**Kick-off: low-voltage current transformer, 600/5 A**

Switchboard builders need a window-type measuring transformer that slips over one phase and feeds a 5 A meter. We plan 50,000 a year.

**Electrical**
- 600/5 A, 50 Hz, 660 V; class 0.5 to IEC 61869-2 from 2.5 to 10 VA.
- Security factor 5 or less at 10 VA, to spare the meter in a fault.
- Withstands 36 kA for one second, and 3 kV for one minute between conductor and secondary.
- At least 10 mm along any surface from the conductor to the secondary.

**Fit**
- Passes bars of 60 x 20, 60 x 10 and 50 x 10 mm laid flat, a 50 x 10 mm bar upright, or a 40 mm cable.
- At most 115 mm wide, 75 mm deep and 140 mm high over everything but the fitting kit; at most 0.75 kg.
- Takes our loose fitting kit. Its M5 x 45 screws, with insulating tips, run in DIN 934 nuts and press on the bar with up to 200 N each. Its four panel feet, 10 mm wide, need seats 10.6 x 4.2 mm at the mouth, 14 mm deep, at 41 mm centres.

**Use**
- Secondary wires of 1.5 to 4 mm², tightened to 1.2 Nm and pulled with 60 N. No terminal part may come loose during wiring.
- The utility seals the connections but must still see them. IP20 when closed.
- The body cannot be opened without leaving a trace. It is replaced, never repaired.
- Indoor boards, still air up to 40 °C, no maintenance. Moulded insulation to UL 94 V-0.

**Shop**
We are a mid-sized electrical manufacturer with presswork, machining, plastics, winding and assembly. Outside suppliers cover castings, extrusions, rubber, springs, fasteners, plating, printing and converted sheet goods.

**Design reasoning**

**What the meter asks of the ring**

At 10 VA and 5 A the burden takes 2.0 V. The winding's own resistance takes about 0.5 V more, so the core must support 2.5 V. The conductor in the window is the single primary turn, so the secondary needs about 120 turns.

The current that magnetises the core is the measuring error, so the magnetic path must be short and unbroken. A cut core would be easier to wind. But a total gap of only 0.05 mm at 0.76 T takes 0.76 x 0.00005 / (4π x 10⁻⁷) = 30 A peak, or 21 A of the 600 A. Class 0.5 cannot spare that. I choose an uncut ring of 0.3 mm grain-oriented strip, wound, spot-welded and annealed.

**One window for five conductors**

The window combines a 61 x 21 mm slot, an 11 x 51 mm upright slot and a 45 mm circle. A step 52 mm wide and 2 mm deep seats the 50 mm bar when it lies flat. A plain round hole of 64.5 mm would pass everything and need no larger ring, since the slot's corners already lie 32.3 mm from the centre. It loses because a flat bar would rest on its edges, with no ledge to be clamped against.

**Fitting the ring between window and wall**

The tunnel wall is 2.5 mm thick, so its corners reach a radius of 34.9 mm. Clearance, tape, wire and a plastic cap then put the core's bore at 79 mm. The core is 89 mm outside and 26 mm wide. Net steel is 5 x 26 x 0.95 = 124 mm², and the flux density is 2.5 / (4.44 x 50 x 119.5 x 0.000124) = 0.76 T. Steel that saturates near 2.0 T gives up at about 2.6 times rated current, which spares the meter.

A 3 mm build would narrow the case by 4 mm. It would need a core 43 mm wide for the same steel, and the product would then be 81 mm deep against the limit of 75.

The taped coil measures 70.5 mm inside and 95.3 mm outside, and reaches 16.3 mm each side of the seam. A case 101 mm wide with 2 mm walls leaves it over 0.8 mm at each side.

**Half a turn decides the class**

Turns come in steps of 0.84%, which is too coarse. I estimate -0.2% error at 600 A and 10 VA with 119.5 turns, and +0.15% at 2.5 VA. With 120 turns the first would be about -0.6%; with 119 the second would be about +0.6%. Both lie outside 0.5%.

So two 1.0 mm wires run in parallel. The machine winds 119 turns with both, then one wire passes through the ring once more by hand. A single thicker wire would take less room but cannot make the half turn. The pair has 1.57 mm² of copper, or 3.2 A/mm². Its 8.8 m give 0.0175 x 8.8 / 1.57 = 0.10 Ω. Total loss is about 3 W, so the case needs no vents.

Two moulded PA6 caps, 1 mm thick, keep the wire off the steel's edges. Polyester tape covers the turns.

**Keeping 660 V out of the seam**

The case splits at mid-depth into two halves moulded in PC-ABS V0. Each draws along the window with 0.5° of draft, and the seats for terminals and nut open at the seam. Only the clamp screw's hole in each boss runs across the draw and needs a side core. A deep cup with a flat lid would need slides for those seats.

A butt seam through the tunnel would leave only 2.5 mm of wall plus 0.5 mm of air between bar and coil. The rear half's tunnel therefore runs on as a 1.05 mm sleeve, 9 mm into the front half. The path becomes 1.3 mm in, 9 mm along and about 0.9 mm over the tip: 11 mm. This costs a second mould, as the halves are no longer alike.

**Holding 0.4 kg without filling the case**

Potting would fix the coil, but some 0.18 litre of resin at 1.5 g/cm³ adds 0.27 kg and takes the product to about 0.87 kg. Instead, ribs centre the coil and three sponge pads on each face cushion it. The pads are 5 mm thick in a gap of 3.7 mm, so they are squeezed by 26%. They also spare the annealed core from hard pressure.

**Using the corners**

A round coil in a rectangular case leaves its corners free. Four bought tubular rivets go there, on 74 x 84 mm. Screws would close the case as well, but could be undone unseen. The rivets grip two floors of 2.7 mm. The halves touch around them, at the terminal deck and at the tip of a small lip inside the outer wall, while the outside of the seam stands 0.2 mm clear, so the rivets pull on solid posts. A label across the seam on each side shows any opening.

The feet's slots lie below the coil. The clamp nuts sit in a boss on each face. At 200 N, 5 mm from the face, the boss root sees about 9 MPa. The nut bears beside the pocket's side walls, with about 200 / (2 x 4.6 x 1.75) = 12 MPa of shear.

**Terminals that stay tight on plastic**

Terminals on the side would make the product 101 + 16 = 117 mm wide, over the limit, so they go on top. Each is a 2 mm tinned brass plate, stamped with a tapped collar and a solder tag. Two tongues are pressed into both halves.

A bought M4 screw carries a captive spring washer and a roof-shaped pad. At 1.2 Nm it pulls with about 1.2 / (0.2 x 0.004) = 1,500 N. That force closes through metal, so creep of the plastic cannot loosen the wire. The collar gives 3.5 mm of thread, at about 45 MPa in shear. Five turns lift the pad 2.8 mm and leave 3.3 mm over the wire's place, with the screw still in its thread. A 4 mm² solid wire is 2.3 mm thick. The middle block and an outer wall stop the pad from turning.

A 10 mm screw would run right out after about nine turns and take washer and pad with it. So the screw is 13 mm long and goes into its terminal before the case closes. A steel ring is then riveted on the 2.5 mm pin at its end, and meets the collar after 5.1 turns. Forced against it with the full 1.2 Nm, the pin sees 1,500 / 4.9 = 306 MPa, and its 8.8 steel yields at 640. The 1 mm ring in bending and the riveted head carry the same force and are not worked out yet.

**A cover to seal and see through**

The cover is clear PC, 61.8 x 33.5 x 16 mm, with four break-out tabs for the wires. One knurled brass screw holds it, running in a bought square nut caged between the halves. A sealing wire passes through both long walls and the screw's head.

**Order of assembly**

1. Cap, wind and tape the core. Thread the trim turn and check the ratio.
2. Run the terminal screws into their terminals and rivet on the stop rings. Put three pads and both terminals in the rear half, and three pads on the coil.
3. Lay in the coil, solder its leads to the tags and slide in the square nut.
4. Close the front half and set the rivets.
5. Test.
6. Add labels, cover and cover screw.

**Check against the brief**

- Ratio and class 0.5: to be tested. The estimate at 120 A is -0.6% against 0.75%, the thinnest margin of the points I have estimated; 30 A and the phase error have no estimate yet and need one before release.
- Security factor 5: 2.6 by calculation; to be tested.
- 36 kA and 3 kV: to be tested. The bar's own supports carry its forces.
- Surface path of 10 mm: met, 11 mm at the tunnel seam.
- Conductors: met, with 1 mm in all over the tightest bars and 5 mm over the cable.
- Size: met, 101 x 64 x 127 mm with bosses and cover, against 115 x 75 x 140.
- Mass: met, about 0.60 kg against 0.75.
- Fitting kit: seats met, 10.6 x 4.2 mm and 14 mm deep at 41 mm centres; long-term creep at 200 N to be tested.
- Wire sizes: met. The wires are 1.4 to 2.3 mm thick, and the pad leaves 0.5 mm closed and 3.3 mm open. Torque and 60 N pull: to be tested.
- No loose terminal parts: not shown until ring and riveted head are worked out for 1,500 N. Washer and pad stay on the screw. Five turns are enough to open the terminal, and the ring stops the screw after 5.1.
- Sealing, view and IP20: met with the cover on; its wire openings are 5.4 mm wide.
- Trace of opening: met by rivets and labels.
- V-0: the moulding grades are V-0, but their UL listings must still be checked at the thinnest walls, about 0.9 mm, and at the seam lip, which tapers to 0.5 mm.
- 40 °C: to be tested; I estimate the winding 25 K above the air.
- No maintenance: open until the creep test shows that the clamp needs no retightening.
- 50,000 a year: moulding, stamping and machine winding suit it, but each unit needs one turn threaded by hand and its leads soldered. Those times, and the stations they call for, have to be worked out.

Two limits remain. Without the kit nothing holds the unit on its bar. And the fitter must short the secondary before removing a meter, because an open winding gives dangerous peaks. The label must carry that warning, and we must ask the buyer whether the board has a shorting terminal.

design.py (build123d, millimetres) builds the pieces and their assembly, and ends with product, the parts list, where each made piece names the folder of its shop programs. Its other words: bodies: what moves as one, the first standing still; joins: how the copies of a body hold; joints: a tree, each at 0 in the pose drawn; after: joints that move first; holds_by: the pair that keeps a setting, or hand, or load; stops: copies that meet at the end of a range; followers: pushed along until they touch; order: each copy with the way it comes from, and how far; show: about six seconds of the product at work; set: formed after fitting; comes_out: pulls right out; pushed: stays until it is moved on; in_place: wound, tied or threaded where it sits; yearly: how many are made in a year; spec: the ratings, loads, sizes and flows of such a product; harnesses: wires and cables with their ends, holds and runs, cut to length.

FILE: design.py
"""Window-type current transformer, 600/5 A, 660 V, 10 VA, for bars to 60 mm."""
from functools import cache
from math import cos, radians, sin, tan

from build123d import *


# Case. A half has its origin in the window's middle on the seam, y up, z toward its face.
CASE_W, CASE_H, HALF_D = 101, 111, 22
CORNER_R, EDGE_R, MOUTH_R = 3, 1, 0.8
TOP = CASE_H / 2
WALL, THIN_WALL, RIB = 2, 1.5, 1.3
DRAFT, PLAY = 0.5, 0.1
INSIDE_D = HALF_D - WALL
SEAM_GAP = 0.2
ROOT_R = 0.6
LIP_T, LIP_H, LIP_PLAY, LIP_DRAFT = 0.9, 1.2, 0.2, 9
FLARE_L, FLARE_ANGLE = 1, 15  # lead-in of the pockets that open to the seam

# The rear half's tunnel runs on as a sleeve over the front half's: 11 of creepage from bar to coil
TUNNEL_WALL, SLEEVE_T, SLEEVE_H, SLEEVE_PLAY, SLEEVE_CHAMFER = 2.5, 1.05, 9, 0.15, 0.3

# CT window: 1 over bars of 60 x 20 and 10 x 50, with a step for 50 x 10 laid flat
FLAT_SLOT, UPRIGHT_SLOT, CABLE_D = (61, 21), (11, 51), 45
STEP_W, STEP_H = 52, 2

# Bar clamp boss: takes a DIN 934 M5 nut and an ISO 7045 M5x45 screw with a nylon tip from the loose fitting kit
BOSS_W, BOSS_H, BOSS_OUT, BOSS_Y = 11.8, 8, 10, 31
BOSS_POCKET, BOSS_POCKET_D, BOSS_HOLE = (8.3, 4.3), 9.7, 5.2
GUSSET_T, GUSSET_H = 2, 1.8

# Slots for the kit's four push-in panel feet, 10 wide, whose 4.5 holes lie on 41 x 61
FOOT_PITCH, FOOT_SLOT, FOOT_Y = 41, (10.6, 4.2), -51.8
FOOT_DEPTH = 14

# Sunken fields and labels
FIELD_DEPTH, FIELD_R, LABEL_T = 0.25, 0.6, 0.15
NAME_FIELD, NAME_Y = (41.8, 12), 45.5
TERMINAL_FIELD, TERMINAL_FIELD_X, TERMINAL_FIELD_Y = (6, 6), 27.2, 48.4
PRIMARY_FIELD, PRIMARY_Y = (21.6, 11.6), -41
FRONT_LABEL, SIDE_LABEL = (41.4, 11.6), (50.5, 16.5)

# Rivets: DIN 7340, 4 x 0.5 x 8, which grip 5.3 to 5.6
RIVET_GRID, RIVET_WELL = (74, 84), 7.2
RIVET_D, RIVET_WALL, RIVET_HEAD, RIVET_ROLL, RIVET_HOLE, RIVET_GRIP = 4, 0.5, 6, 5.6, 4.2, 5.45

# Terminal deck under the cover; heights are from the top of the case
DECK_W, DECK_D, DECK_H = 58.4, 30.2, 3
DECK_Z = CASE_H + DECK_H
BLOCK_W, BLOCK_H = 30, 6.6
KEEPER_W, KEEPER_D, KEEPER_H = 2.3, 14, 9  # keeps the pad square for as long as its screw is in the thread

# Terminals: tapped plates, sunk flush in the deck and wedged in both halves by two tongues
TERMINAL_X, PAD_W = 21, 11
BRASS_T, BRASS_R, COLLAR_H = 2, 0.8, 1.5
PLATE_W, PLATE_D, TONGUE_SPAN, TONGUE_W, TONGUE_GRIP = 11, 14, 14.4, 6, 0.1
BEND_Y, BEND_R, TAG_W, TAG_L, TAG_HOLE, TAG_HOLE_DROP, TAG_SLOT = 8, 2, 6.4, 8.7, 2.3, 5.5, 7.5
TAG_Y, TAG_Z = -BEND_Y - BEND_R, DECK_Z - BRASS_T - TAG_HOLE_DROP
THREAD_D, PITCH, CLEAR_D = 4, 0.7, 4.4  # M4

# Self-lifting terminal screw M4x13: spring washer and pad are captive on the neck above its thread.
# A ring riveted on the pin below the thread keeps the screw in its terminal; the pin is drawn before riveting.
# The roof-shaped pad rocks on its ridge, 12 degrees on one 4 mm2 wire, so its wing still leans the wire toward the screw.
SCREW_L, PAN_D, PAN_H, PAN_RECESS, NECK_D, NECK_L = 10.8, 8, 3.1, (4.4, 1, 2), 3.1, 3.6  # long without the pin
PIN_D, PIN_L, STOP_D, STOP_T = 2.5, 2.2, 6, 1
WASHER_D, WASHER_T, CAPTIVE_BORE = 7.6, 0.9, 3.7
PAD_T, PAD_R, PAD_SLOPE, RIDGE_R = 1.5, 0.8, 15, 1.5
PAD_FOOT = PAD_W / 2 - PAD_T * sin(radians(PAD_SLOPE))
PAD_RISE = PAD_FOOT * tan(radians(PAD_SLOPE))
PAD_H = PAD_RISE - RIDGE_R / cos(radians(PAD_SLOPE)) + RIDGE_R + PAD_T

# Square nut DIN 557 M4 for the cover screw, under the roof of the middle block
NUT_W, NUT_H, NUT_POCKET = 7, 3.2, (7.3, 3.5)
ROOF_H = BLOCK_H - WALL
NUT_Y = TOP + ROOF_H - NUT_POCKET[1] / 2

COVER_W, COVER_D, COVER_H, COVER_T, COVER_R, COVER_DRAFT = 61.8, 33.5, 16, 1.2, 0.6, 1.5
WELL_FLOOR, WELL_FLOOR_W, WELL_TOP_W, WELL_D = 9.9, 25.6, 28.6, 30.8
DIP_W, DIP_H, DIP_R = 25, 1.7, 1.6
SEAL_HOLE, SEAL_Z = 2, 12.2
ARCH_X, ARCH_W, ARCH_H, ARCH_SLIT = 24.2, 5.4, 9.2, 1
BRIDGE, BRIDGE_ZS = 0.6, (1.7, 5.5)

# Cover screw
KNOB_D, KNOB_H, KNOB_EDGE = 7, 5, 0.3
KNURLS, KNURL_DEPTH = 32, 0.25
SLOT_W, SLOT_DEPTH, WIRE_HOLE, WIRE_HOLE_Z = 1, 1.3, 1.5, 2.1
KNOB_SHANK, RUN_OUT, TIP_CHAMFER = 12, 1.5, 0.5

# Coil: two wires in hand at 3.2 A/mm2 on a strip-wound ring that runs at 0.76 T with the rated burden.
# Both are wound a turn short and one takes a trim turn by hand: 119.5 turns add the 0.42% that magnetising takes.
CORE_BORE, CORE_OD, CORE_W, STRIP = 79, 89, 26, 0.3
PRIMARY_A, SECONDARY_A, WIRE_D, STRANDS = 600, 5, 1, 2
TURNS = PRIMARY_A // SECONDARY_A - 1
CAP_T, CAP_PLAY, CAP_DRAFT, WINDING_T, WRAP_T = 1, 0.25, 0.6, 2, 0.3
CROWDING = 0.55  # the wires, 1.08 over the enamel, lie two deep in the bore and one deep outside, and bow 0.4
CAP_MOUTH = CAP_PLAY + tan(radians(CAP_DRAFT)) * CORE_W / 2
WINDING_R = CORE_OD / 2 + CAP_MOUTH + CAP_T + WINDING_T - CROWDING
COIL_R = (CORE_BORE + CORE_OD) / 4 - CROWDING
COIL_BORE_R = 2 * COIL_R - WINDING_R - WRAP_T
COIL_FACE = CORE_W / 2 + CAP_T + WINDING_T + WRAP_T
LEAD_ANGLE, LEAD_Y, LEAD_GAP, LEAD_L = 8, 8, 4, 29  # the turns cover all the ring but the arc between the leads
TRIM_ANGLE, TRIM_REAR_L, TRIM_FRONT_L = 18, 51, 42
FOAM_SIZE, FOAM_T, FOAM_PADS = (8, 20), 5, 3  # on each face, drawn at their free thickness
SPIGOT_D, SPIGOT_H, SPIGOT_LEAD, SPIGOT_R = 69.6, 10.5, (1.2, 2.5), 0.5

# Travel: the cover screw runs right out of its thread, the cover lifts clear of the terminals, the pads open for 4 mm2 wire
KNOB_TURNS, OPENING_TURNS, COVER_LIFT = 20, 5, 13
TERMINAL_TURNS = (SCREW_L - PAD_H - WASHER_T - BRASS_T - COLLAR_H) / PITCH  # until the stop ring meets the collar

ON_BASE = (Align.CENTER, Align.MIN)
STANDING = (Align.CENTER, Align.CENTER, Align.MIN)
HANGING = (Align.CENTER, Align.CENTER, Align.MAX)


def grown(size, by):
    return size[0] + 2 * by, size[1] + 2 * by


def drafted(outline, start, end, angle=DRAFT):
    """A prism that has the outline's size at z = start and narrows toward z = end."""
    with BuildPart() as prism:
        extrude(Pos(0, 0, start) * outline, end - start, dir=(0, 0, 1))
        sides = [face for face in prism.faces() if abs(face.normal_at().Z) < 0.5]
        draft(sides, Plane((0, 0, start), z_dir=(0, 0, end - start)), angle)
    return prism.part


def slab(size, start, end, angle=DRAFT):
    with BuildSketch() as outline:
        Rectangle(*size)
    return drafted(outline.sketch, start, end, angle)


def peg(diameter, start, end, angle=DRAFT):
    with BuildSketch() as outline:
        Circle(diameter / 2)
    return drafted(outline.sketch, start, end, angle)


def pocket(size, depth):
    """A pocket that has its size at the floor and a flared mouth at the seam."""
    with BuildPart() as room:
        add(slab(size, depth, 0, -DRAFT))
        add(slab(size, FLARE_L, 0, -FLARE_ANGLE))
    return room.part


def case_outline(inset=0):
    with BuildSketch() as outline:
        RectangleRounded(*grown((CASE_W, CASE_H), -inset), CORNER_R - inset)
    return outline.sketch


def window_outline(grow=0):
    with BuildSketch() as outline:
        Circle(CABLE_D / 2)
        Rectangle(*FLAT_SLOT)
        Rectangle(*UPRIGHT_SLOT)
        with Locations((0, -FLAT_SLOT[1] / 2)):
            Rectangle(STEP_W, 2 * STEP_H)
        if grow:
            offset(amount=grow)
    return outline.sketch


def deck_outline(inset=0):
    with BuildSketch() as outline:
        with Locations((0, TOP)):
            Rectangle(*grown((DECK_W, 2 * DECK_H), -inset))
            Rectangle(*grown((BLOCK_W, 2 * BLOCK_H), -inset))
        with Locations((0, TOP - BLOCK_H)):
            Rectangle(DECK_W - 2 * inset, BLOCK_H, align=ON_BASE)
    return outline.sketch


def lip_outline():
    """The coil's side of the outer wall, which laps the seam."""
    with BuildSketch() as band:
        add(case_outline(WALL - LIP_T))
        add(case_outline(WALL), mode=Mode.SUBTRACT)
        with Locations((0, TOP)):
            Rectangle(DECK_W, 2 * BLOCK_H, mode=Mode.SUBTRACT)
    return band.sketch


def rebate_outline(skin, tunnel):
    """All of the seam but the rivet posts, the deck and a skin along the outside and the window."""
    with BuildSketch() as rebate:
        add(case_outline(skin))
        add(window_outline(tunnel), mode=Mode.SUBTRACT)
        with Locations((0, TOP)):
            Rectangle(DECK_W - 2 * LIP_PLAY, 2 * BLOCK_H, mode=Mode.SUBTRACT)
        with GridLocations(*RIVET_GRID, 2, 2):
            Circle(RIVET_WELL, mode=Mode.SUBTRACT)
    return rebate.sketch


def clamp_boss():
    with BuildPart() as boss:
        add(slab((BOSS_W, BOSS_H + GUSSET_H), 0, BOSS_OUT).moved(Pos(0, GUSSET_H / 2)))
        split(bisect_by=Plane((0, BOSS_H / 2, BOSS_OUT), z_dir=(0, BOSS_OUT, GUSSET_H)), keep=Keep.BOTTOM)
        with Locations((0, BOSS_H - PLAY)):
            add(slab((BOSS_W - 2 * GUSSET_T, BOSS_H), BOSS_OUT, 0), mode=Mode.SUBTRACT)
        add(slab(BOSS_POCKET, BOSS_OUT, BOSS_OUT - BOSS_POCKET_D), mode=Mode.SUBTRACT)
        with Locations((0, 0, BOSS_OUT / 2)):
            Cylinder(BOSS_HOLE / 2, 2 * BOSS_H, rotation=(90, 0, 0), mode=Mode.SUBTRACT)
    return boss.part


@cache
def half_outside():
    """A case half before it is hollowed."""
    with BuildPart() as half:
        add(drafted(case_outline(), 0, HALF_D))
        add(drafted(window_outline(), 0, HALF_D, -DRAFT), mode=Mode.SUBTRACT)
        fillet(half.faces().sort_by(Axis.Z)[-1].outer_wire().edges(), EDGE_R)
        fillet(half.faces().sort_by(Axis.Z)[-1].inner_wires()[0].edges(), MOUTH_R)
        add(drafted(deck_outline(), 0, DECK_D / 2))
        with Locations((0, TOP + KEEPER_H / 2)), GridLocations(DECK_W - KEEPER_W, 0, 2, 1):
            add(slab((KEEPER_W, KEEPER_H), 0, KEEPER_D / 2))
        with Locations((0, BOSS_Y, HALF_D)):
            add(clamp_boss())
        with Locations((0, FOOT_Y)), GridLocations(FOOT_PITCH, 0, 2, 1):
            add(slab(FOOT_SLOT, HALF_D, HALF_D - FOOT_DEPTH), mode=Mode.SUBTRACT)
        with GridLocations(*RIVET_GRID, 2, 2):
            add(peg(RIVET_WELL, HALF_D, RIVET_GRIP / 2), mode=Mode.SUBTRACT)
        with BuildSketch(Plane.XY.offset(HALF_D)):
            with Locations((0, NAME_Y)):
                RectangleRounded(*NAME_FIELD, FIELD_R)
            with Locations((0, PRIMARY_Y)):
                RectangleRounded(*PRIMARY_FIELD, FIELD_R)
            with Locations((0, TERMINAL_FIELD_Y)), GridLocations(2 * TERMINAL_FIELD_X, 0, 2, 1):
                RectangleRounded(*TERMINAL_FIELD, FIELD_R)
        extrude(amount=-FIELD_DEPTH, mode=Mode.SUBTRACT)
    return half.part


def nut_cage():
    with BuildPart() as cage:
        add(slab(grown(NUT_POCKET, THIN_WALL), 0, HALF_D, -DRAFT))
        add(slab(NUT_POCKET, 0, HALF_D), mode=Mode.SUBTRACT)
    return cage.part


def centring_rib():
    """A rib right across the tunnel, whose ends are sloped and rounded to spare the coil's tape."""
    with BuildPart() as rib:
        add(slab((SPIGOT_D, THIN_WALL), INSIDE_D, INSIDE_D - SPIGOT_H))
        tip = rib.faces().sort_by(Axis.Z)[0]
        chamfer(tip.edges().filter_by(Axis.Y), *SPIGOT_LEAD, reference=tip)
        fillet(rib.edges().filter_by(Plane.XY, reverse=True), SPIGOT_R)
    return rib.part


def half_hollow():
    """The room for the coil and under the deck, less all that stands in it."""
    with BuildPart() as room:
        add(drafted(case_outline(WALL), 0, INSIDE_D))
        add(drafted(deck_outline(WALL), 0, DECK_D / 2 - WALL))
        add(drafted(window_outline(TUNNEL_WALL), 0, INSIDE_D, -DRAFT), mode=Mode.SUBTRACT)  # tunnel
        with GridLocations(*RIVET_GRID, 2, 2):  # rivet posts
            add(peg(RIVET_WELL + 2 * THIN_WALL, HALF_D, 0), mode=Mode.SUBTRACT)
        fillet(room.edges().group_by(Axis.Z)[-1], ROOT_R)
        with Locations((0, FOOT_Y)), GridLocations(FOOT_PITCH, 0, 2, 1):  # sleeves round the foot slots
            add(slab(grown(FOOT_SLOT, THIN_WALL), HALF_D, HALF_D - FOOT_DEPTH - THIN_WALL), mode=Mode.SUBTRACT)
        with Locations((0, NUT_Y)):
            add(nut_cage(), mode=Mode.SUBTRACT)
        with Locations((0, TOP + DECK_H)), GridLocations(2 * TERMINAL_X, 0, 2, 1):  # floors under the terminals
            add(slab((2 * (TERMINAL_X + WALL) - BLOCK_W, 2 * (BRASS_T + RIB)), 0, DECK_D / 2, -DRAFT), mode=Mode.SUBTRACT)
        with PolarLocations(0, 2, angular_range=180):
            add(centring_rib(), mode=Mode.SUBTRACT)
    return room.part


@cache
def half_shell():
    with BuildPart() as half:
        add(half_outside())
        add(half_hollow(), mode=Mode.SUBTRACT)
        with GridLocations(*RIVET_GRID, 2, 2):
            Cylinder(RIVET_HOLE / 2, HALF_D, mode=Mode.SUBTRACT)
        with Locations((0, NUT_Y)):  # the cover's nut has a rib to stop it and a flared way in
            add(slab((RIB, NUT_H + WALL), NUT_POCKET[0] / 2, DECK_D / 2 - WALL, -DRAFT))
            add(pocket(NUT_POCKET, NUT_POCKET[0] / 2), mode=Mode.SUBTRACT)
        with Locations((0, TOP + DECK_H)), GridLocations(2 * TERMINAL_X, 0, 2, 1):  # seats for plate, collar and tongues
            add(pocket((PLATE_W + PLAY, 2 * BRASS_T), PLATE_D / 2 + PLAY), mode=Mode.SUBTRACT)
            add(pocket((TAG_SLOT, TAG_L), TAG_SLOT / 2), mode=Mode.SUBTRACT)
            with Locations((0, -BRASS_T / 2)):  # runs on past the radii at the tongues' roots
                add(pocket(grown((TONGUE_SPAN, BRASS_T), -TONGUE_GRIP / 2), TONGUE_W / 2 + BRASS_R), mode=Mode.SUBTRACT)
        with Locations((0, TOP)):
            Cylinder(CLEAR_D / 2, 2 * BLOCK_H, rotation=(90, 0, 0), mode=Mode.SUBTRACT)
    return half.part


def sleeve():
    """The coil's side of the tunnel wall, which laps the seam all round."""
    with BuildPart() as tube:
        add(drafted(window_outline(TUNNEL_WALL), 0, -SLEEVE_H))
        add(drafted(window_outline(TUNNEL_WALL - SLEEVE_T), 0, -SLEEVE_H, -DRAFT), mode=Mode.SUBTRACT)
        chamfer(tube.faces().sort_by(Axis.Z)[0].inner_wires()[0].edges(), SLEEVE_CHAMFER)
    return tube.part


def sleeve_rebate():
    with BuildPart() as room:
        extrude(window_outline(TUNNEL_WALL + LIP_PLAY), SLEEVE_H + LIP_PLAY, dir=(0, 0, 1))
        add(drafted(window_outline(TUNNEL_WALL - SLEEVE_T - SLEEVE_PLAY), 0, INSIDE_D, -DRAFT), mode=Mode.SUBTRACT)
    return room.part


def make_front_half():
    with BuildPart() as half:
        add(half_shell())
        add(sleeve_rebate(), mode=Mode.SUBTRACT)
        extrude(rebate_outline(WALL - LIP_T - LIP_PLAY, TUNNEL_WALL), LIP_H, dir=(0, 0, 1), mode=Mode.SUBTRACT)
        extrude(rebate_outline(-PLAY, -PLAY), SEAM_GAP, dir=(0, 0, 1), mode=Mode.SUBTRACT)
        with Locations((0, TOP + DECK_H)), GridLocations(2 * TERMINAL_X, 0, 2, 1):  # slots for the solder tags
            add(slab((TAG_SLOT, TAG_L), TAG_SLOT / 2, BEND_Y + BEND_R + BRASS_T + 2 * PLAY), mode=Mode.SUBTRACT)
    return half.part


def make_rear_half():
    with BuildPart() as half:
        add(half_shell())  # its face repeats the front's
        add(drafted(lip_outline(), 0, -LIP_H, LIP_DRAFT))
        add(sleeve())
    return half.part


def cover_well(grow, depth):
    """The sunken middle of the cover, with its sloping ends."""
    with BuildPart() as well:
        with BuildSketch(Plane.XY.offset(WELL_FLOOR - grow)):
            Rectangle(WELL_FLOOR_W + 2 * grow, depth - 2 * PLAY)
        with BuildSketch(Plane.XY.offset(COVER_H)):
            Rectangle(WELL_TOP_W + 2 * grow, depth)
        loft(ruled=True)
    return well.part


def cover_outside():
    """The cover before it is hollowed and pierced."""
    with BuildPart() as cover:
        add(slab((COVER_W, COVER_D), 0, COVER_H, COVER_DRAFT))
        fillet(cover.edges().group_by(Axis.Z)[1], COVER_R)
        fillet(cover.edges().group_by(Axis.Z)[-1], COVER_R / 2)
        add(cover_well(0, WELL_D), mode=Mode.SUBTRACT)
        with BuildSketch(Plane.XZ) as dip:  # the long walls dip beside the screw, with round shoulders
            with Locations((0, COVER_H)):
                Rectangle(DIP_W, 2 * DIP_H)
                Rectangle(COVER_W, DIP_H, align=ON_BASE)
            fillet(dip.vertices().group_by(Axis.Y)[1].sort_by(Axis.X)[1:3], DIP_R)
        extrude(amount=COVER_D, both=True, mode=Mode.SUBTRACT)
    return cover.part


def cover_hollow():
    with BuildPart() as room:
        add(slab(grown((COVER_W, COVER_D), -COVER_T), 0, COVER_H - COVER_T, COVER_DRAFT))
        add(cover_well(COVER_T, COVER_D), mode=Mode.SUBTRACT)
        fillet(room.edges().filter_by_position(Axis.Z, COVER_T, COVER_H), COVER_R / 2)
    return room.part


def knock_out():
    """The arched slit round a tab that hangs on five bridges."""
    with BuildSketch() as slit:
        SlotOverall(2 * ARCH_H, ARCH_W, rotation=90)
        SlotOverall(*grown((2 * ARCH_H, ARCH_W), -ARCH_SLIT), rotation=90, mode=Mode.SUBTRACT)
        with Locations([(0, z) for z in BRIDGE_ZS]):
            Rectangle(2 * ARCH_W, BRIDGE, mode=Mode.SUBTRACT)
        Rectangle(BRIDGE, COVER_H, align=ON_BASE, mode=Mode.SUBTRACT)
    return slit.sketch


def make_cover():
    with BuildPart() as cover:
        add(cover_outside())
        add(cover_hollow(), mode=Mode.SUBTRACT)
        add(peg(KNOB_D, WELL_FLOOR - COVER_T, BLOCK_H, COVER_DRAFT))  # collar that bears on the deck
        Cylinder(CLEAR_D / 2, COVER_H, align=STANDING, mode=Mode.SUBTRACT)
        with BuildSketch(Plane.XZ):
            with Locations((0, SEAL_Z)):
                Circle(SEAL_HOLE / 2)
            with GridLocations(2 * ARCH_X, 0, 2, 1):
                add(knock_out())
        extrude(amount=COVER_D, both=True, mode=Mode.SUBTRACT)
    return cover.part


def make_cover_screw():
    with BuildPart() as screw:
        with BuildSketch():
            Circle(KNOB_D / 2)
            with PolarLocations(KNOB_D / 2, KNURLS):  # straight knurl
                RegularPolygon(KNURL_DEPTH, 4, mode=Mode.SUBTRACT)
        extrude(amount=KNOB_H)
        with Locations((0, 0, KNOB_H)):
            Cone(KNOB_D / 2 - KNOB_EDGE + KNOB_H, KNOB_D / 2 - KNOB_EDGE, KNOB_H, align=HANGING, mode=Mode.INTERSECT)
            Box(2 * KNOB_D, SLOT_W, SLOT_DEPTH, align=HANGING, mode=Mode.SUBTRACT)
        with Locations((0, 0, WIRE_HOLE_Z)):  # for the sealing wire
            Cylinder(WIRE_HOLE / 2, 2 * KNOB_D, rotation=(90, 0, 0), mode=Mode.SUBTRACT)
        Cylinder(THREAD_D / 2, KNOB_SHANK, align=HANGING)
        chamfer(screw.edges().sort_by(Axis.Z)[0], TIP_CHAMFER)
    return screw.part


def make_terminal():
    with BuildPart() as terminal:
        with BuildSketch() as outline:  # plate, tongues and the neck of the tag
            Rectangle(PLATE_W, PLATE_D)
            Rectangle(TONGUE_SPAN, TONGUE_W)
            Rectangle(TAG_W, BEND_Y, align=(Align.CENTER, Align.MAX))
            fillet(outline.vertices().filter_by_position(Axis.Y, PLAY - BEND_Y, PLATE_D / 2 - PLAY), BRASS_R)
        extrude(amount=BRASS_T)
        revolve(terminal.faces().sort_by(Axis.Y)[0], Axis((0, -BEND_Y, -BEND_R), (1, 0, 0)), 90)
        extrude(terminal.faces().sort_by(Axis.Z)[0], TAG_L - BEND_R)  # solder tag
        fillet(terminal.edges().group_by(Axis.Z)[0].filter_by(Axis.Y), BRASS_R)
        with Locations((0, -BEND_Y, -TAG_HOLE_DROP)):
            Cylinder(TAG_HOLE / 2, PLATE_W, rotation=(90, 0, 0), mode=Mode.SUBTRACT)
        Cylinder((THREAD_D + BRASS_T) / 2, COLLAR_H, align=HANGING)  # drawn collar, tapped M4
        Hole(THREAD_D / 2)
    return terminal.part


def make_clamp_pad():
    with BuildPart() as pad:
        with BuildSketch(Plane.XZ):
            with BuildLine():
                FilletPolyline((-PAD_FOOT, 0), (0, PAD_RISE), (PAD_FOOT, 0), radius=RIDGE_R)
                offset(amount=PAD_T, side=Side.LEFT)
            make_face()
        extrude(amount=PAD_W / 2, both=True)
        fillet(pad.edges().filter_by(GeomType.LINE).group_by(SortBy.LENGTH)[0], PAD_R)
        Hole(CAPTIVE_BORE / 2)
    return pad.part


def ring(bore, outside, height):
    with BuildPart() as part:
        with BuildSketch():
            Circle(outside / 2)
            Circle(bore / 2, mode=Mode.SUBTRACT)
        extrude(amount=height)
    return part.part


def make_core():
    return ring(CORE_BORE, CORE_OD, CORE_W)


def coil_section(build):
    """The drafted room for the core in its caps, with so much laid on all round."""
    with BuildSketch() as section:
        with Locations(((CORE_BORE + CORE_OD) / 4 - (CROWDING if build > CAP_T else 0), 0)):
            Trapezoid((CORE_OD - CORE_BORE) / 2 + 2 * CAP_MOUTH, CORE_W / 2, 90 - CAP_DRAFT, align=ON_BASE)
        mirror(about=Plane.XZ)
        if build:
            offset(amount=build, kind=Kind.INTERSECTION)
        fillet(section.vertices().filter_by(lambda corner: abs(corner.Y) > PLAY), build + CAP_PLAY)
    return section.sketch


def coil_layer(under, thickness):
    with BuildPart() as layer:
        with BuildSketch(Plane.XZ):
            add(coil_section(under + thickness))
            add(coil_section(under), mode=Mode.SUBTRACT)
        revolve(axis=Axis.Z)
    return layer.part


def make_core_cap():
    with BuildPart() as cap:
        add(coil_layer(0, CAP_T))
        split(bisect_by=Plane.XY)
    return cap.part


def wound_layer(under, thickness, opening):
    """A layer of wire or tape, open where the winding's two ends leave it."""
    with BuildPart() as layer:
        add(coil_layer(under, thickness))
        with Locations((0, 0, -LEAD_Y)), PolarLocations(WINDING_R, 2, 90 - LEAD_ANGLE, 2 * LEAD_ANGLE, endpoint=True):
            Cylinder(opening / 2, 4 * WINDING_T, rotation=(0, 90, 0), mode=Mode.SUBTRACT)
    return layer.part


def make_winding():
    return wound_layer(CAP_T, WINDING_T, WIRE_D)  # the room that the turns fill


def make_tape_wrap():
    return wound_layer(CAP_T + WINDING_T, WRAP_T, LEAD_GAP)


def make_foam_pad():
    with BuildPart() as pad:
        Box(*FOAM_SIZE, FOAM_T, align=STANDING)
    return pad.part


def label(size):
    with BuildPart() as film:
        with BuildSketch():
            RectangleRounded(*size, FIELD_R)
        extrude(amount=LABEL_T)
    return film.part


def make_front_label():
    return label(FRONT_LABEL)


def make_side_label():
    return label(SIDE_LABEL)


def make_rivet():
    with BuildPart() as rivet:
        Cylinder(RIVET_HEAD / 2, RIVET_WALL, align=STANDING)
        Cylinder(RIVET_D / 2, RIVET_GRIP, align=HANGING)
        with Locations((0, 0, -RIVET_GRIP)):  # the end, as rolled over
            Cylinder(RIVET_ROLL / 2, 1.5 * RIVET_WALL, align=HANGING)
        Hole(RIVET_D / 2 - RIVET_WALL)
    return rivet.part


def make_terminal_screw():
    with BuildPart() as screw:
        Cylinder(PAN_D / 2, PAN_H, align=STANDING)
        fillet(screw.edges().sort_by(Axis.Z)[-1], PAN_H / 2)
        with Locations((0, 0, PAN_H)), PolarLocations(0, 2, angular_range=180):
            Box(*PAN_RECESS, align=HANGING, mode=Mode.SUBTRACT)
        Cylinder(NECK_D / 2, NECK_L, align=HANGING)
        with Locations((0, 0, -NECK_L)):
            Cylinder(THREAD_D / 2, SCREW_L - NECK_L, align=HANGING)
        chamfer(screw.edges().sort_by(Axis.Z)[0], TIP_CHAMFER)
        with Locations((0, 0, -SCREW_L)):  # pin for the stop ring
            Cylinder(PIN_D / 2, PIN_L, align=HANGING)
    return screw.part


def make_stop_ring():
    return ring(PIN_D + PLAY, STOP_D, STOP_T)


def make_spring_washer():
    with BuildPart() as washer:
        add(ring(CAPTIVE_BORE, WASHER_D, WASHER_T))
        with Locations((WASHER_D / 2, 0)):
            Box(WASHER_D, WASHER_T / 3, WASHER_D, rotation=(30, 0, 0), mode=Mode.SUBTRACT)
    return washer.part


def make_square_nut():
    with BuildPart() as nut:
        with BuildSketch():
            Rectangle(NUT_W, NUT_W)
            Circle(THREAD_D / 2, mode=Mode.SUBTRACT)
        extrude(amount=NUT_H)
    return nut.part


def on_coil(angle, radius, y):
    return Vector(radius * sin(radians(angle)), y, TOP + radius * cos(radians(angle)))


def lead(side, terminal, wire, amps):
    """An end of the winding, led in a slack bow to the back of its terminal's tag and soldered."""
    return {"name": f"Lead S{terminal}", "after": "@coil",
            "ends": {"coil": {"on": "Winding-1", "by": "lead", "at": on_coil(side * LEAD_ANGLE, WINDING_R, LEAD_Y), "out": UP},
                     "tag": {"on": f"Terminal-{terminal}", "by": "solder", "at": [side * TERMINAL_X, TAG_Y, TAG_Z], "out": [-side, 1, 0]}},
            "runs": [["coil", LEAD_L, "tag"]],
            "wires": [[f"S{terminal}", "coil.1", "tag.1", wire, amps]]}


def trim_turn(wire, amps):
    """One wire of the winding's end goes on once more through the ring, in the winding's sense, to the front of the tag."""
    clear = COIL_FACE + WIRE_D
    return {"name": "Trim turn S2", "after": "Tape wrap-1",
            "ends": {"coil": {"on": "Winding-1", "by": "lead", "at": on_coil(-LEAD_ANGLE, WINDING_R, LEAD_Y + WIRE_D), "out": [0, 1, 1]},
                     "tag": {"on": "Terminal-2", "by": "solder", "at": [-TERMINAL_X, TAG_Y - BRASS_T, TAG_Z], "out": [0, -1, -1], "after": "@coil"}},
            "holds": {"bore": {"by": "tape", "on": "Tape wrap-1", "at": on_coil(-TRIM_ANGLE, COIL_BORE_R - WIRE_D, 0), "along": FRONT}},
            "runs": [["coil", TRIM_REAR_L, on_coil(-LEAD_ANGLE, COIL_R, clear), "bore", TRIM_FRONT_L, on_coil(-TRIM_ANGLE, COIL_R, -clear), "tag"]],
            "wires": [["S2", "coil.1", "tag.1", wire, amps]]}


if __name__ == "__main__":
    front = Location((0, 0, TOP), (90, 0, 0))
    rear = Rot(0, 0, 180) * front
    terminals = [Pos(side * TERMINAL_X, 0, DECK_Z) for side in (1, -1)]
    foam_places = PolarLocations(COIL_R, FOAM_PADS, -90)
    left_side = Location((-CASE_W / 2, 0, TOP), (0, -90, 0))
    cap, foam, rivet, side_label = make_core_cap(), make_foam_pad(), make_rivet(), make_side_label()
    terminal, pad, washer, screw = make_terminal(), make_clamp_pad(), make_spring_washer(), make_terminal_screw()
    stop = make_stop_ring()
    assembly = Compound(children=[
        rear * make_rear_half(),  # Rear half-1
        front * make_front_half(),  # Front half-1
        *[front * place * Pos(0, 0, RIVET_GRIP / 2) * rivet for place in GridLocations(*RIVET_GRID, 2, 2)],  # Rivet
        front * Pos(0, 0, -CORE_W / 2) * make_core(),  # Core-1
        *[side * cap for side in (front, rear)],  # Core cap
        front * make_winding(),  # Winding-1
        front * make_tape_wrap(),  # Tape wrap-1
        *[front * place * Pos(0, 0, seat) * foam for seat in (COIL_FACE, -INSIDE_D) for place in foam_places],  # Foam pad
        *[place * Pos(0, 0, -BRASS_T) * terminal for place in terminals],  # Terminal
        *[place * pad for place in terminals],  # Clamp pad
        *[place * Pos(0, 0, PAD_H) * washer for place in terminals],  # Spring washer
        *[place * Pos(0, 0, PAD_H + WASHER_T) * screw for place in terminals],  # Terminal screw
        *[place * Pos(0, 0, PAD_H + WASHER_T - SCREW_L - STOP_T) * stop for place in terminals],  # Stop ring
        Location((0, 0, CASE_H + ROOF_H - NUT_H)) * make_square_nut(),  # Square nut-1
        Location((0, 0, CASE_H)) * make_cover(),  # Cover-1
        Location((0, 0, CASE_H + WELL_FLOOR), (0, 0, 90)) * make_cover_screw(),  # Cover screw-1
        front * Pos(0, NAME_Y, HALF_D - FIELD_DEPTH) * make_front_label(),  # Front label-1
        left_side * side_label,  # Side label-1
        Rot(0, 0, 180) * left_side * side_label,  # Side label-2
    ])

UP, FRONT, BACK = [0, 0, 1], [0, -1, 0], [0, 1, 0]
FRONT_FOAM, REAR_FOAM = ([f"Foam pad-{first + n}" for n in range(FOAM_PADS)] for first in (1, FOAM_PADS + 1))
CLAMP_SCREW = ("self-lifting terminal screw (SEMS) M4 x 13, 8.8, with captive spring washer and hardened square wire clamp, "
               "riveting pin 2.5 x 2.2 and loose steel stop ring 6 x 2.6 x 1")
product = {
    "name": "Window-type current transformer 600/5 A",
    "yearly": 50000,
    "pieces": {
        "Rear half": {"folder": "rear_half", "material": "PC-ABS V0", "finish": "#555657 plastic"},
        "Front half": {"folder": "front_half", "material": "PC-ABS V0", "finish": "#555657 plastic"},
        "Cover": {"folder": "cover", "material": "PC V0", "finish": "clear"},
        "Cover screw": {"folder": "cover_screw", "material": "brass C260", "finish": "nickel",
                        "threads": [{"male": True, "d": THREAD_D, "pitch": PITCH, "from": [0, 0, -RUN_OUT], "to": [0, 0, -KNOB_SHANK]}]},
        "Core": {"folder": "core", "material": "grain-oriented electrical steel", "finish": "steel"},
        "Core cap": {"folder": "core_cap", "material": "PA6 V0", "finish": "white plastic"},
        "Winding": {"folder": "winding", "material": "copper winding", "finish": "copper"},
        "Tape wrap": {"folder": "tape_wrap", "material": "insulation winding", "finish": "yellow plastic"},
        "Foam pad": {"folder": "foam_pad", "material": "foam", "finish": "black foam"},
        "Terminal": {"folder": "terminal", "material": "brass C260", "finish": "tin",
                     "threads": [{"male": False, "d": THREAD_D, "pitch": PITCH, "from": [0, 0, -COLLAR_H], "to": [0, 0, BRASS_T]}]},
        "Front label": {"folder": "front_label", "material": "polyester film", "finish": "#42424a plastic"},
        "Side label": {"folder": "side_label", "material": "polyester film", "finish": "#42424a plastic"},
        "Rivet": {"bought": "tubular rivet 4 x 0.5 x 8, DIN 7340, steel, grips 5.6", "material": "zinc steel", "finish": "zinc steel", "grams": 0.43, "set": True},
        "Square nut": {"bought": "square nut M4, DIN 557, 7 x 7 x 3.2", "material": "zinc steel", "finish": "zinc steel", "grams": 1,
                       "threads": [{"male": False, "d": THREAD_D, "pitch": PITCH, "from": [0, 0, 0], "to": [0, 0, NUT_H]}]},
        "Terminal screw": {"bought": CLAMP_SCREW, "material": "zinc steel", "finish": "zinc steel", "grams": 2,
                           "threads": [{"male": True, "d": THREAD_D, "pitch": PITCH, "from": [0, 0, -NECK_L], "to": [0, 0, -SCREW_L]}]},
        "Spring washer": {"bought": CLAMP_SCREW, "material": "spring steel", "finish": "zinc steel", "grams": 0.2},
        "Stop ring": {"bought": CLAMP_SCREW, "material": "zinc steel", "finish": "zinc steel", "grams": 0.18},
        "Clamp pad": {"bought": CLAMP_SCREW, "material": "spring steel", "finish": "yellow zinc steel", "grams": 1.3},
    },
    "bodies": {"case": ["Rear half-1"], "cover": ["Cover-1"], "cover screw": ["Cover screw-1"],
               "screw 1": ["Terminal screw-1", "Stop ring-1"], "screw 2": ["Terminal screw-2", "Stop ring-2"],
               "pad 1": ["Clamp pad-1", "Spring washer-1"], "pad 2": ["Clamp pad-2", "Spring washer-2"]},
    "joins": [
        *[[f"Rivet-{n}", "Rear half-1", "stake"] for n in range(1, 5)],
        *[[f"Terminal-{n}", half, "press"] for n in (1, 2) for half in ("Front half-1", "Rear half-1")],
        *[[f"Terminal screw-{n}", f"Stop ring-{n}", "stake"] for n in (1, 2)],
        # Glue is the self-adhesive backing of pads, tape and labels
        *[[copy, other, "glue"] for copy in FRONT_FOAM for other in ("Tape wrap-1", "Front half-1")],
        *[[copy, other, "glue"] for copy in REAR_FOAM for other in ("Tape wrap-1", "Rear half-1")],
        ["Tape wrap-1", "Winding-1", "glue"],
        ["Front label-1", "Front half-1", "glue"],
        *[[f"Side label-{n}", half, "glue"] for n in (1, 2) for half in ("Front half-1", "Rear half-1")],
    ],
    "joints": [
        {"name": "unscrew", "type": "screw", "on": "case", "moves": "cover screw", "at": [0, 0, CASE_H], "axis": UP,
         "pitch": PITCH, "range": [0, 360 * KNOB_TURNS], "comes_out": True},
        {"name": "lift", "type": "slide", "on": "case", "moves": "cover", "at": [0, 0, CASE_H], "axis": UP,
         "range": [0, COVER_LIFT], "after": {"unscrew": 360 * KNOB_TURNS}, "comes_out": True, "holds_by": "hand"},
        *[{"name": f"terminal {n}", "type": "screw", "on": "case", "moves": f"screw {n}", "at": [side * TERMINAL_X, 0, DECK_Z], "axis": UP,
           "pitch": PITCH, "range": [0, 360 * TERMINAL_TURNS],
           "after": {"unscrew": 360 * KNOB_TURNS, "lift": COVER_LIFT}} for n, side in ((1, 1), (2, -1))],
        *[{"name": f"open {n}", "type": "slide", "on": "case", "moves": f"pad {n}", "at": [side * TERMINAL_X, 0, DECK_Z], "axis": UP,
           "range": [0, PITCH * TERMINAL_TURNS], "comes_out": True} for n, side in ((1, 1), (2, -1))],  # no stop of its own: a pad is captive on its screw
    ],
    "followers": [{"joint": f"open {n}", "between": [f"Clamp pad-{n}", f"Terminal screw-{n}"], "pushed": True} for n in (1, 2)],
    "stops": [
        {"joint": "unscrew", "at": 0, "between": ["Cover screw-1", "Cover-1"]},
        {"joint": "lift", "at": 0, "between": ["Cover-1", "Rear half-1"]},
        *[{"joint": f"terminal {n}", "at": 0, "between": [f"Clamp pad-{n}", f"Terminal-{n}"]} for n in (1, 2)],
        *[{"joint": f"terminal {n}", "at": 360 * TERMINAL_TURNS, "between": [f"Stop ring-{n}", f"Terminal-{n}"]} for n in (1, 2)],
        *[{"joint": f"open {n}", "at": 0, "between": [f"Clamp pad-{n}", f"Terminal-{n}"]} for n in (1, 2)],
    ],
    # The leads are the winding's own enamelled wires in PTFE sleeves
    "harnesses": [lead(1, 1, "1.5 mm2 PTFE red", SECONDARY_A), lead(-1, 2, "0.75 mm2 PTFE black", SECONDARY_A / STRANDS),
                  trim_turn("0.75 mm2 PTFE black", SECONDARY_A / STRANDS)],
    "order": [
        {"put": ["Rear half-1"]},
        {"put": REAR_FOAM, "from": FRONT, "travel": 35},
        *[step for n in (1, 2) for step in (
            {"group": f"clamp{n}", "steps": [
                {"put": [f"Terminal-{n}"]},
                {"put": [f"Terminal screw-{n}", f"Spring washer-{n}", f"Clamp pad-{n}"], "from": UP, "travel": 20},
                {"put": [f"Stop ring-{n}"], "from": [0, 0, -1], "travel": 10}]},
            {"put": [f"@clamp{n}"], "from": FRONT, "travel": 30})],
        {"group": "coil", "steps": [
            {"put": ["Core-1"]},
            {"put": ["Core cap-1"], "from": FRONT, "travel": 30},
            {"put": ["Core cap-2"], "from": BACK, "travel": 30},
            {"put": ["Winding-1"], "in_place": "wound"},
            {"put": ["Tape wrap-1"], "in_place": "wound"},
            {"put": FRONT_FOAM, "from": FRONT, "travel": 20}]},
        {"put": ["@coil"], "from": FRONT, "travel": 45},  # its leads are then soldered to the tags, which stand out of the open half
        {"put": ["Square nut-1"], "from": FRONT, "travel": 30},
        {"put": ["Front half-1"], "from": FRONT, "travel": 40},
        {"put": [f"Rivet-{n}" for n in range(1, 5)], "from": FRONT, "travel": 40},
        {"put": ["Front label-1"], "from": FRONT, "travel": 20},
        {"put": ["Side label-1"], "from": [-1, 0, 0], "travel": 20},
        {"put": ["Side label-2"], "from": [1, 0, 0], "travel": 20},
        {"put": ["Cover-1"], "from": UP, "travel": 25},
        {"put": ["Cover screw-1"], "from": UP, "travel": 25},
    ],
    "show": [
        {"move": {"unscrew": 360 * KNOB_TURNS}, "seconds": 1.3},
        {"move": {"lift": COVER_LIFT}, "seconds": 0.7},
        {"move": {"terminal 1": 360 * OPENING_TURNS, "terminal 2": 360 * OPENING_TURNS}, "seconds": 1.1},
        {"move": {"terminal 1": 0, "terminal 2": 0}, "seconds": 1.1},
        {"move": {"lift": 0}, "seconds": 0.7},
        {"move": {"unscrew": 0}, "seconds": 1.3},
    ],
    "spec": {"size": [CASE_W, 2 * (HALF_D + BOSS_OUT), CASE_H + COVER_H], "grams": 600,
             "volts": 660, "amps": PRIMARY_A, "hz": 50, "ka": 36, "watts_lost": 3, "cooling": "AN", "ip": 20,
             "loads": [{"joint": "terminal 1", "newton_metres": 1.2}, {"on": "Terminal-2", "newtons": 60, "way": FRONT},
                       {"on": "Front half-1", "newtons": 200, "way": UP, "at": [0, -HALF_D - BOSS_OUT / 2, TOP + BOSS_Y]}],
             "mates": [["Front half-1", "CT window 60"], ["Rear half-1", "CT window 60"]]},
}
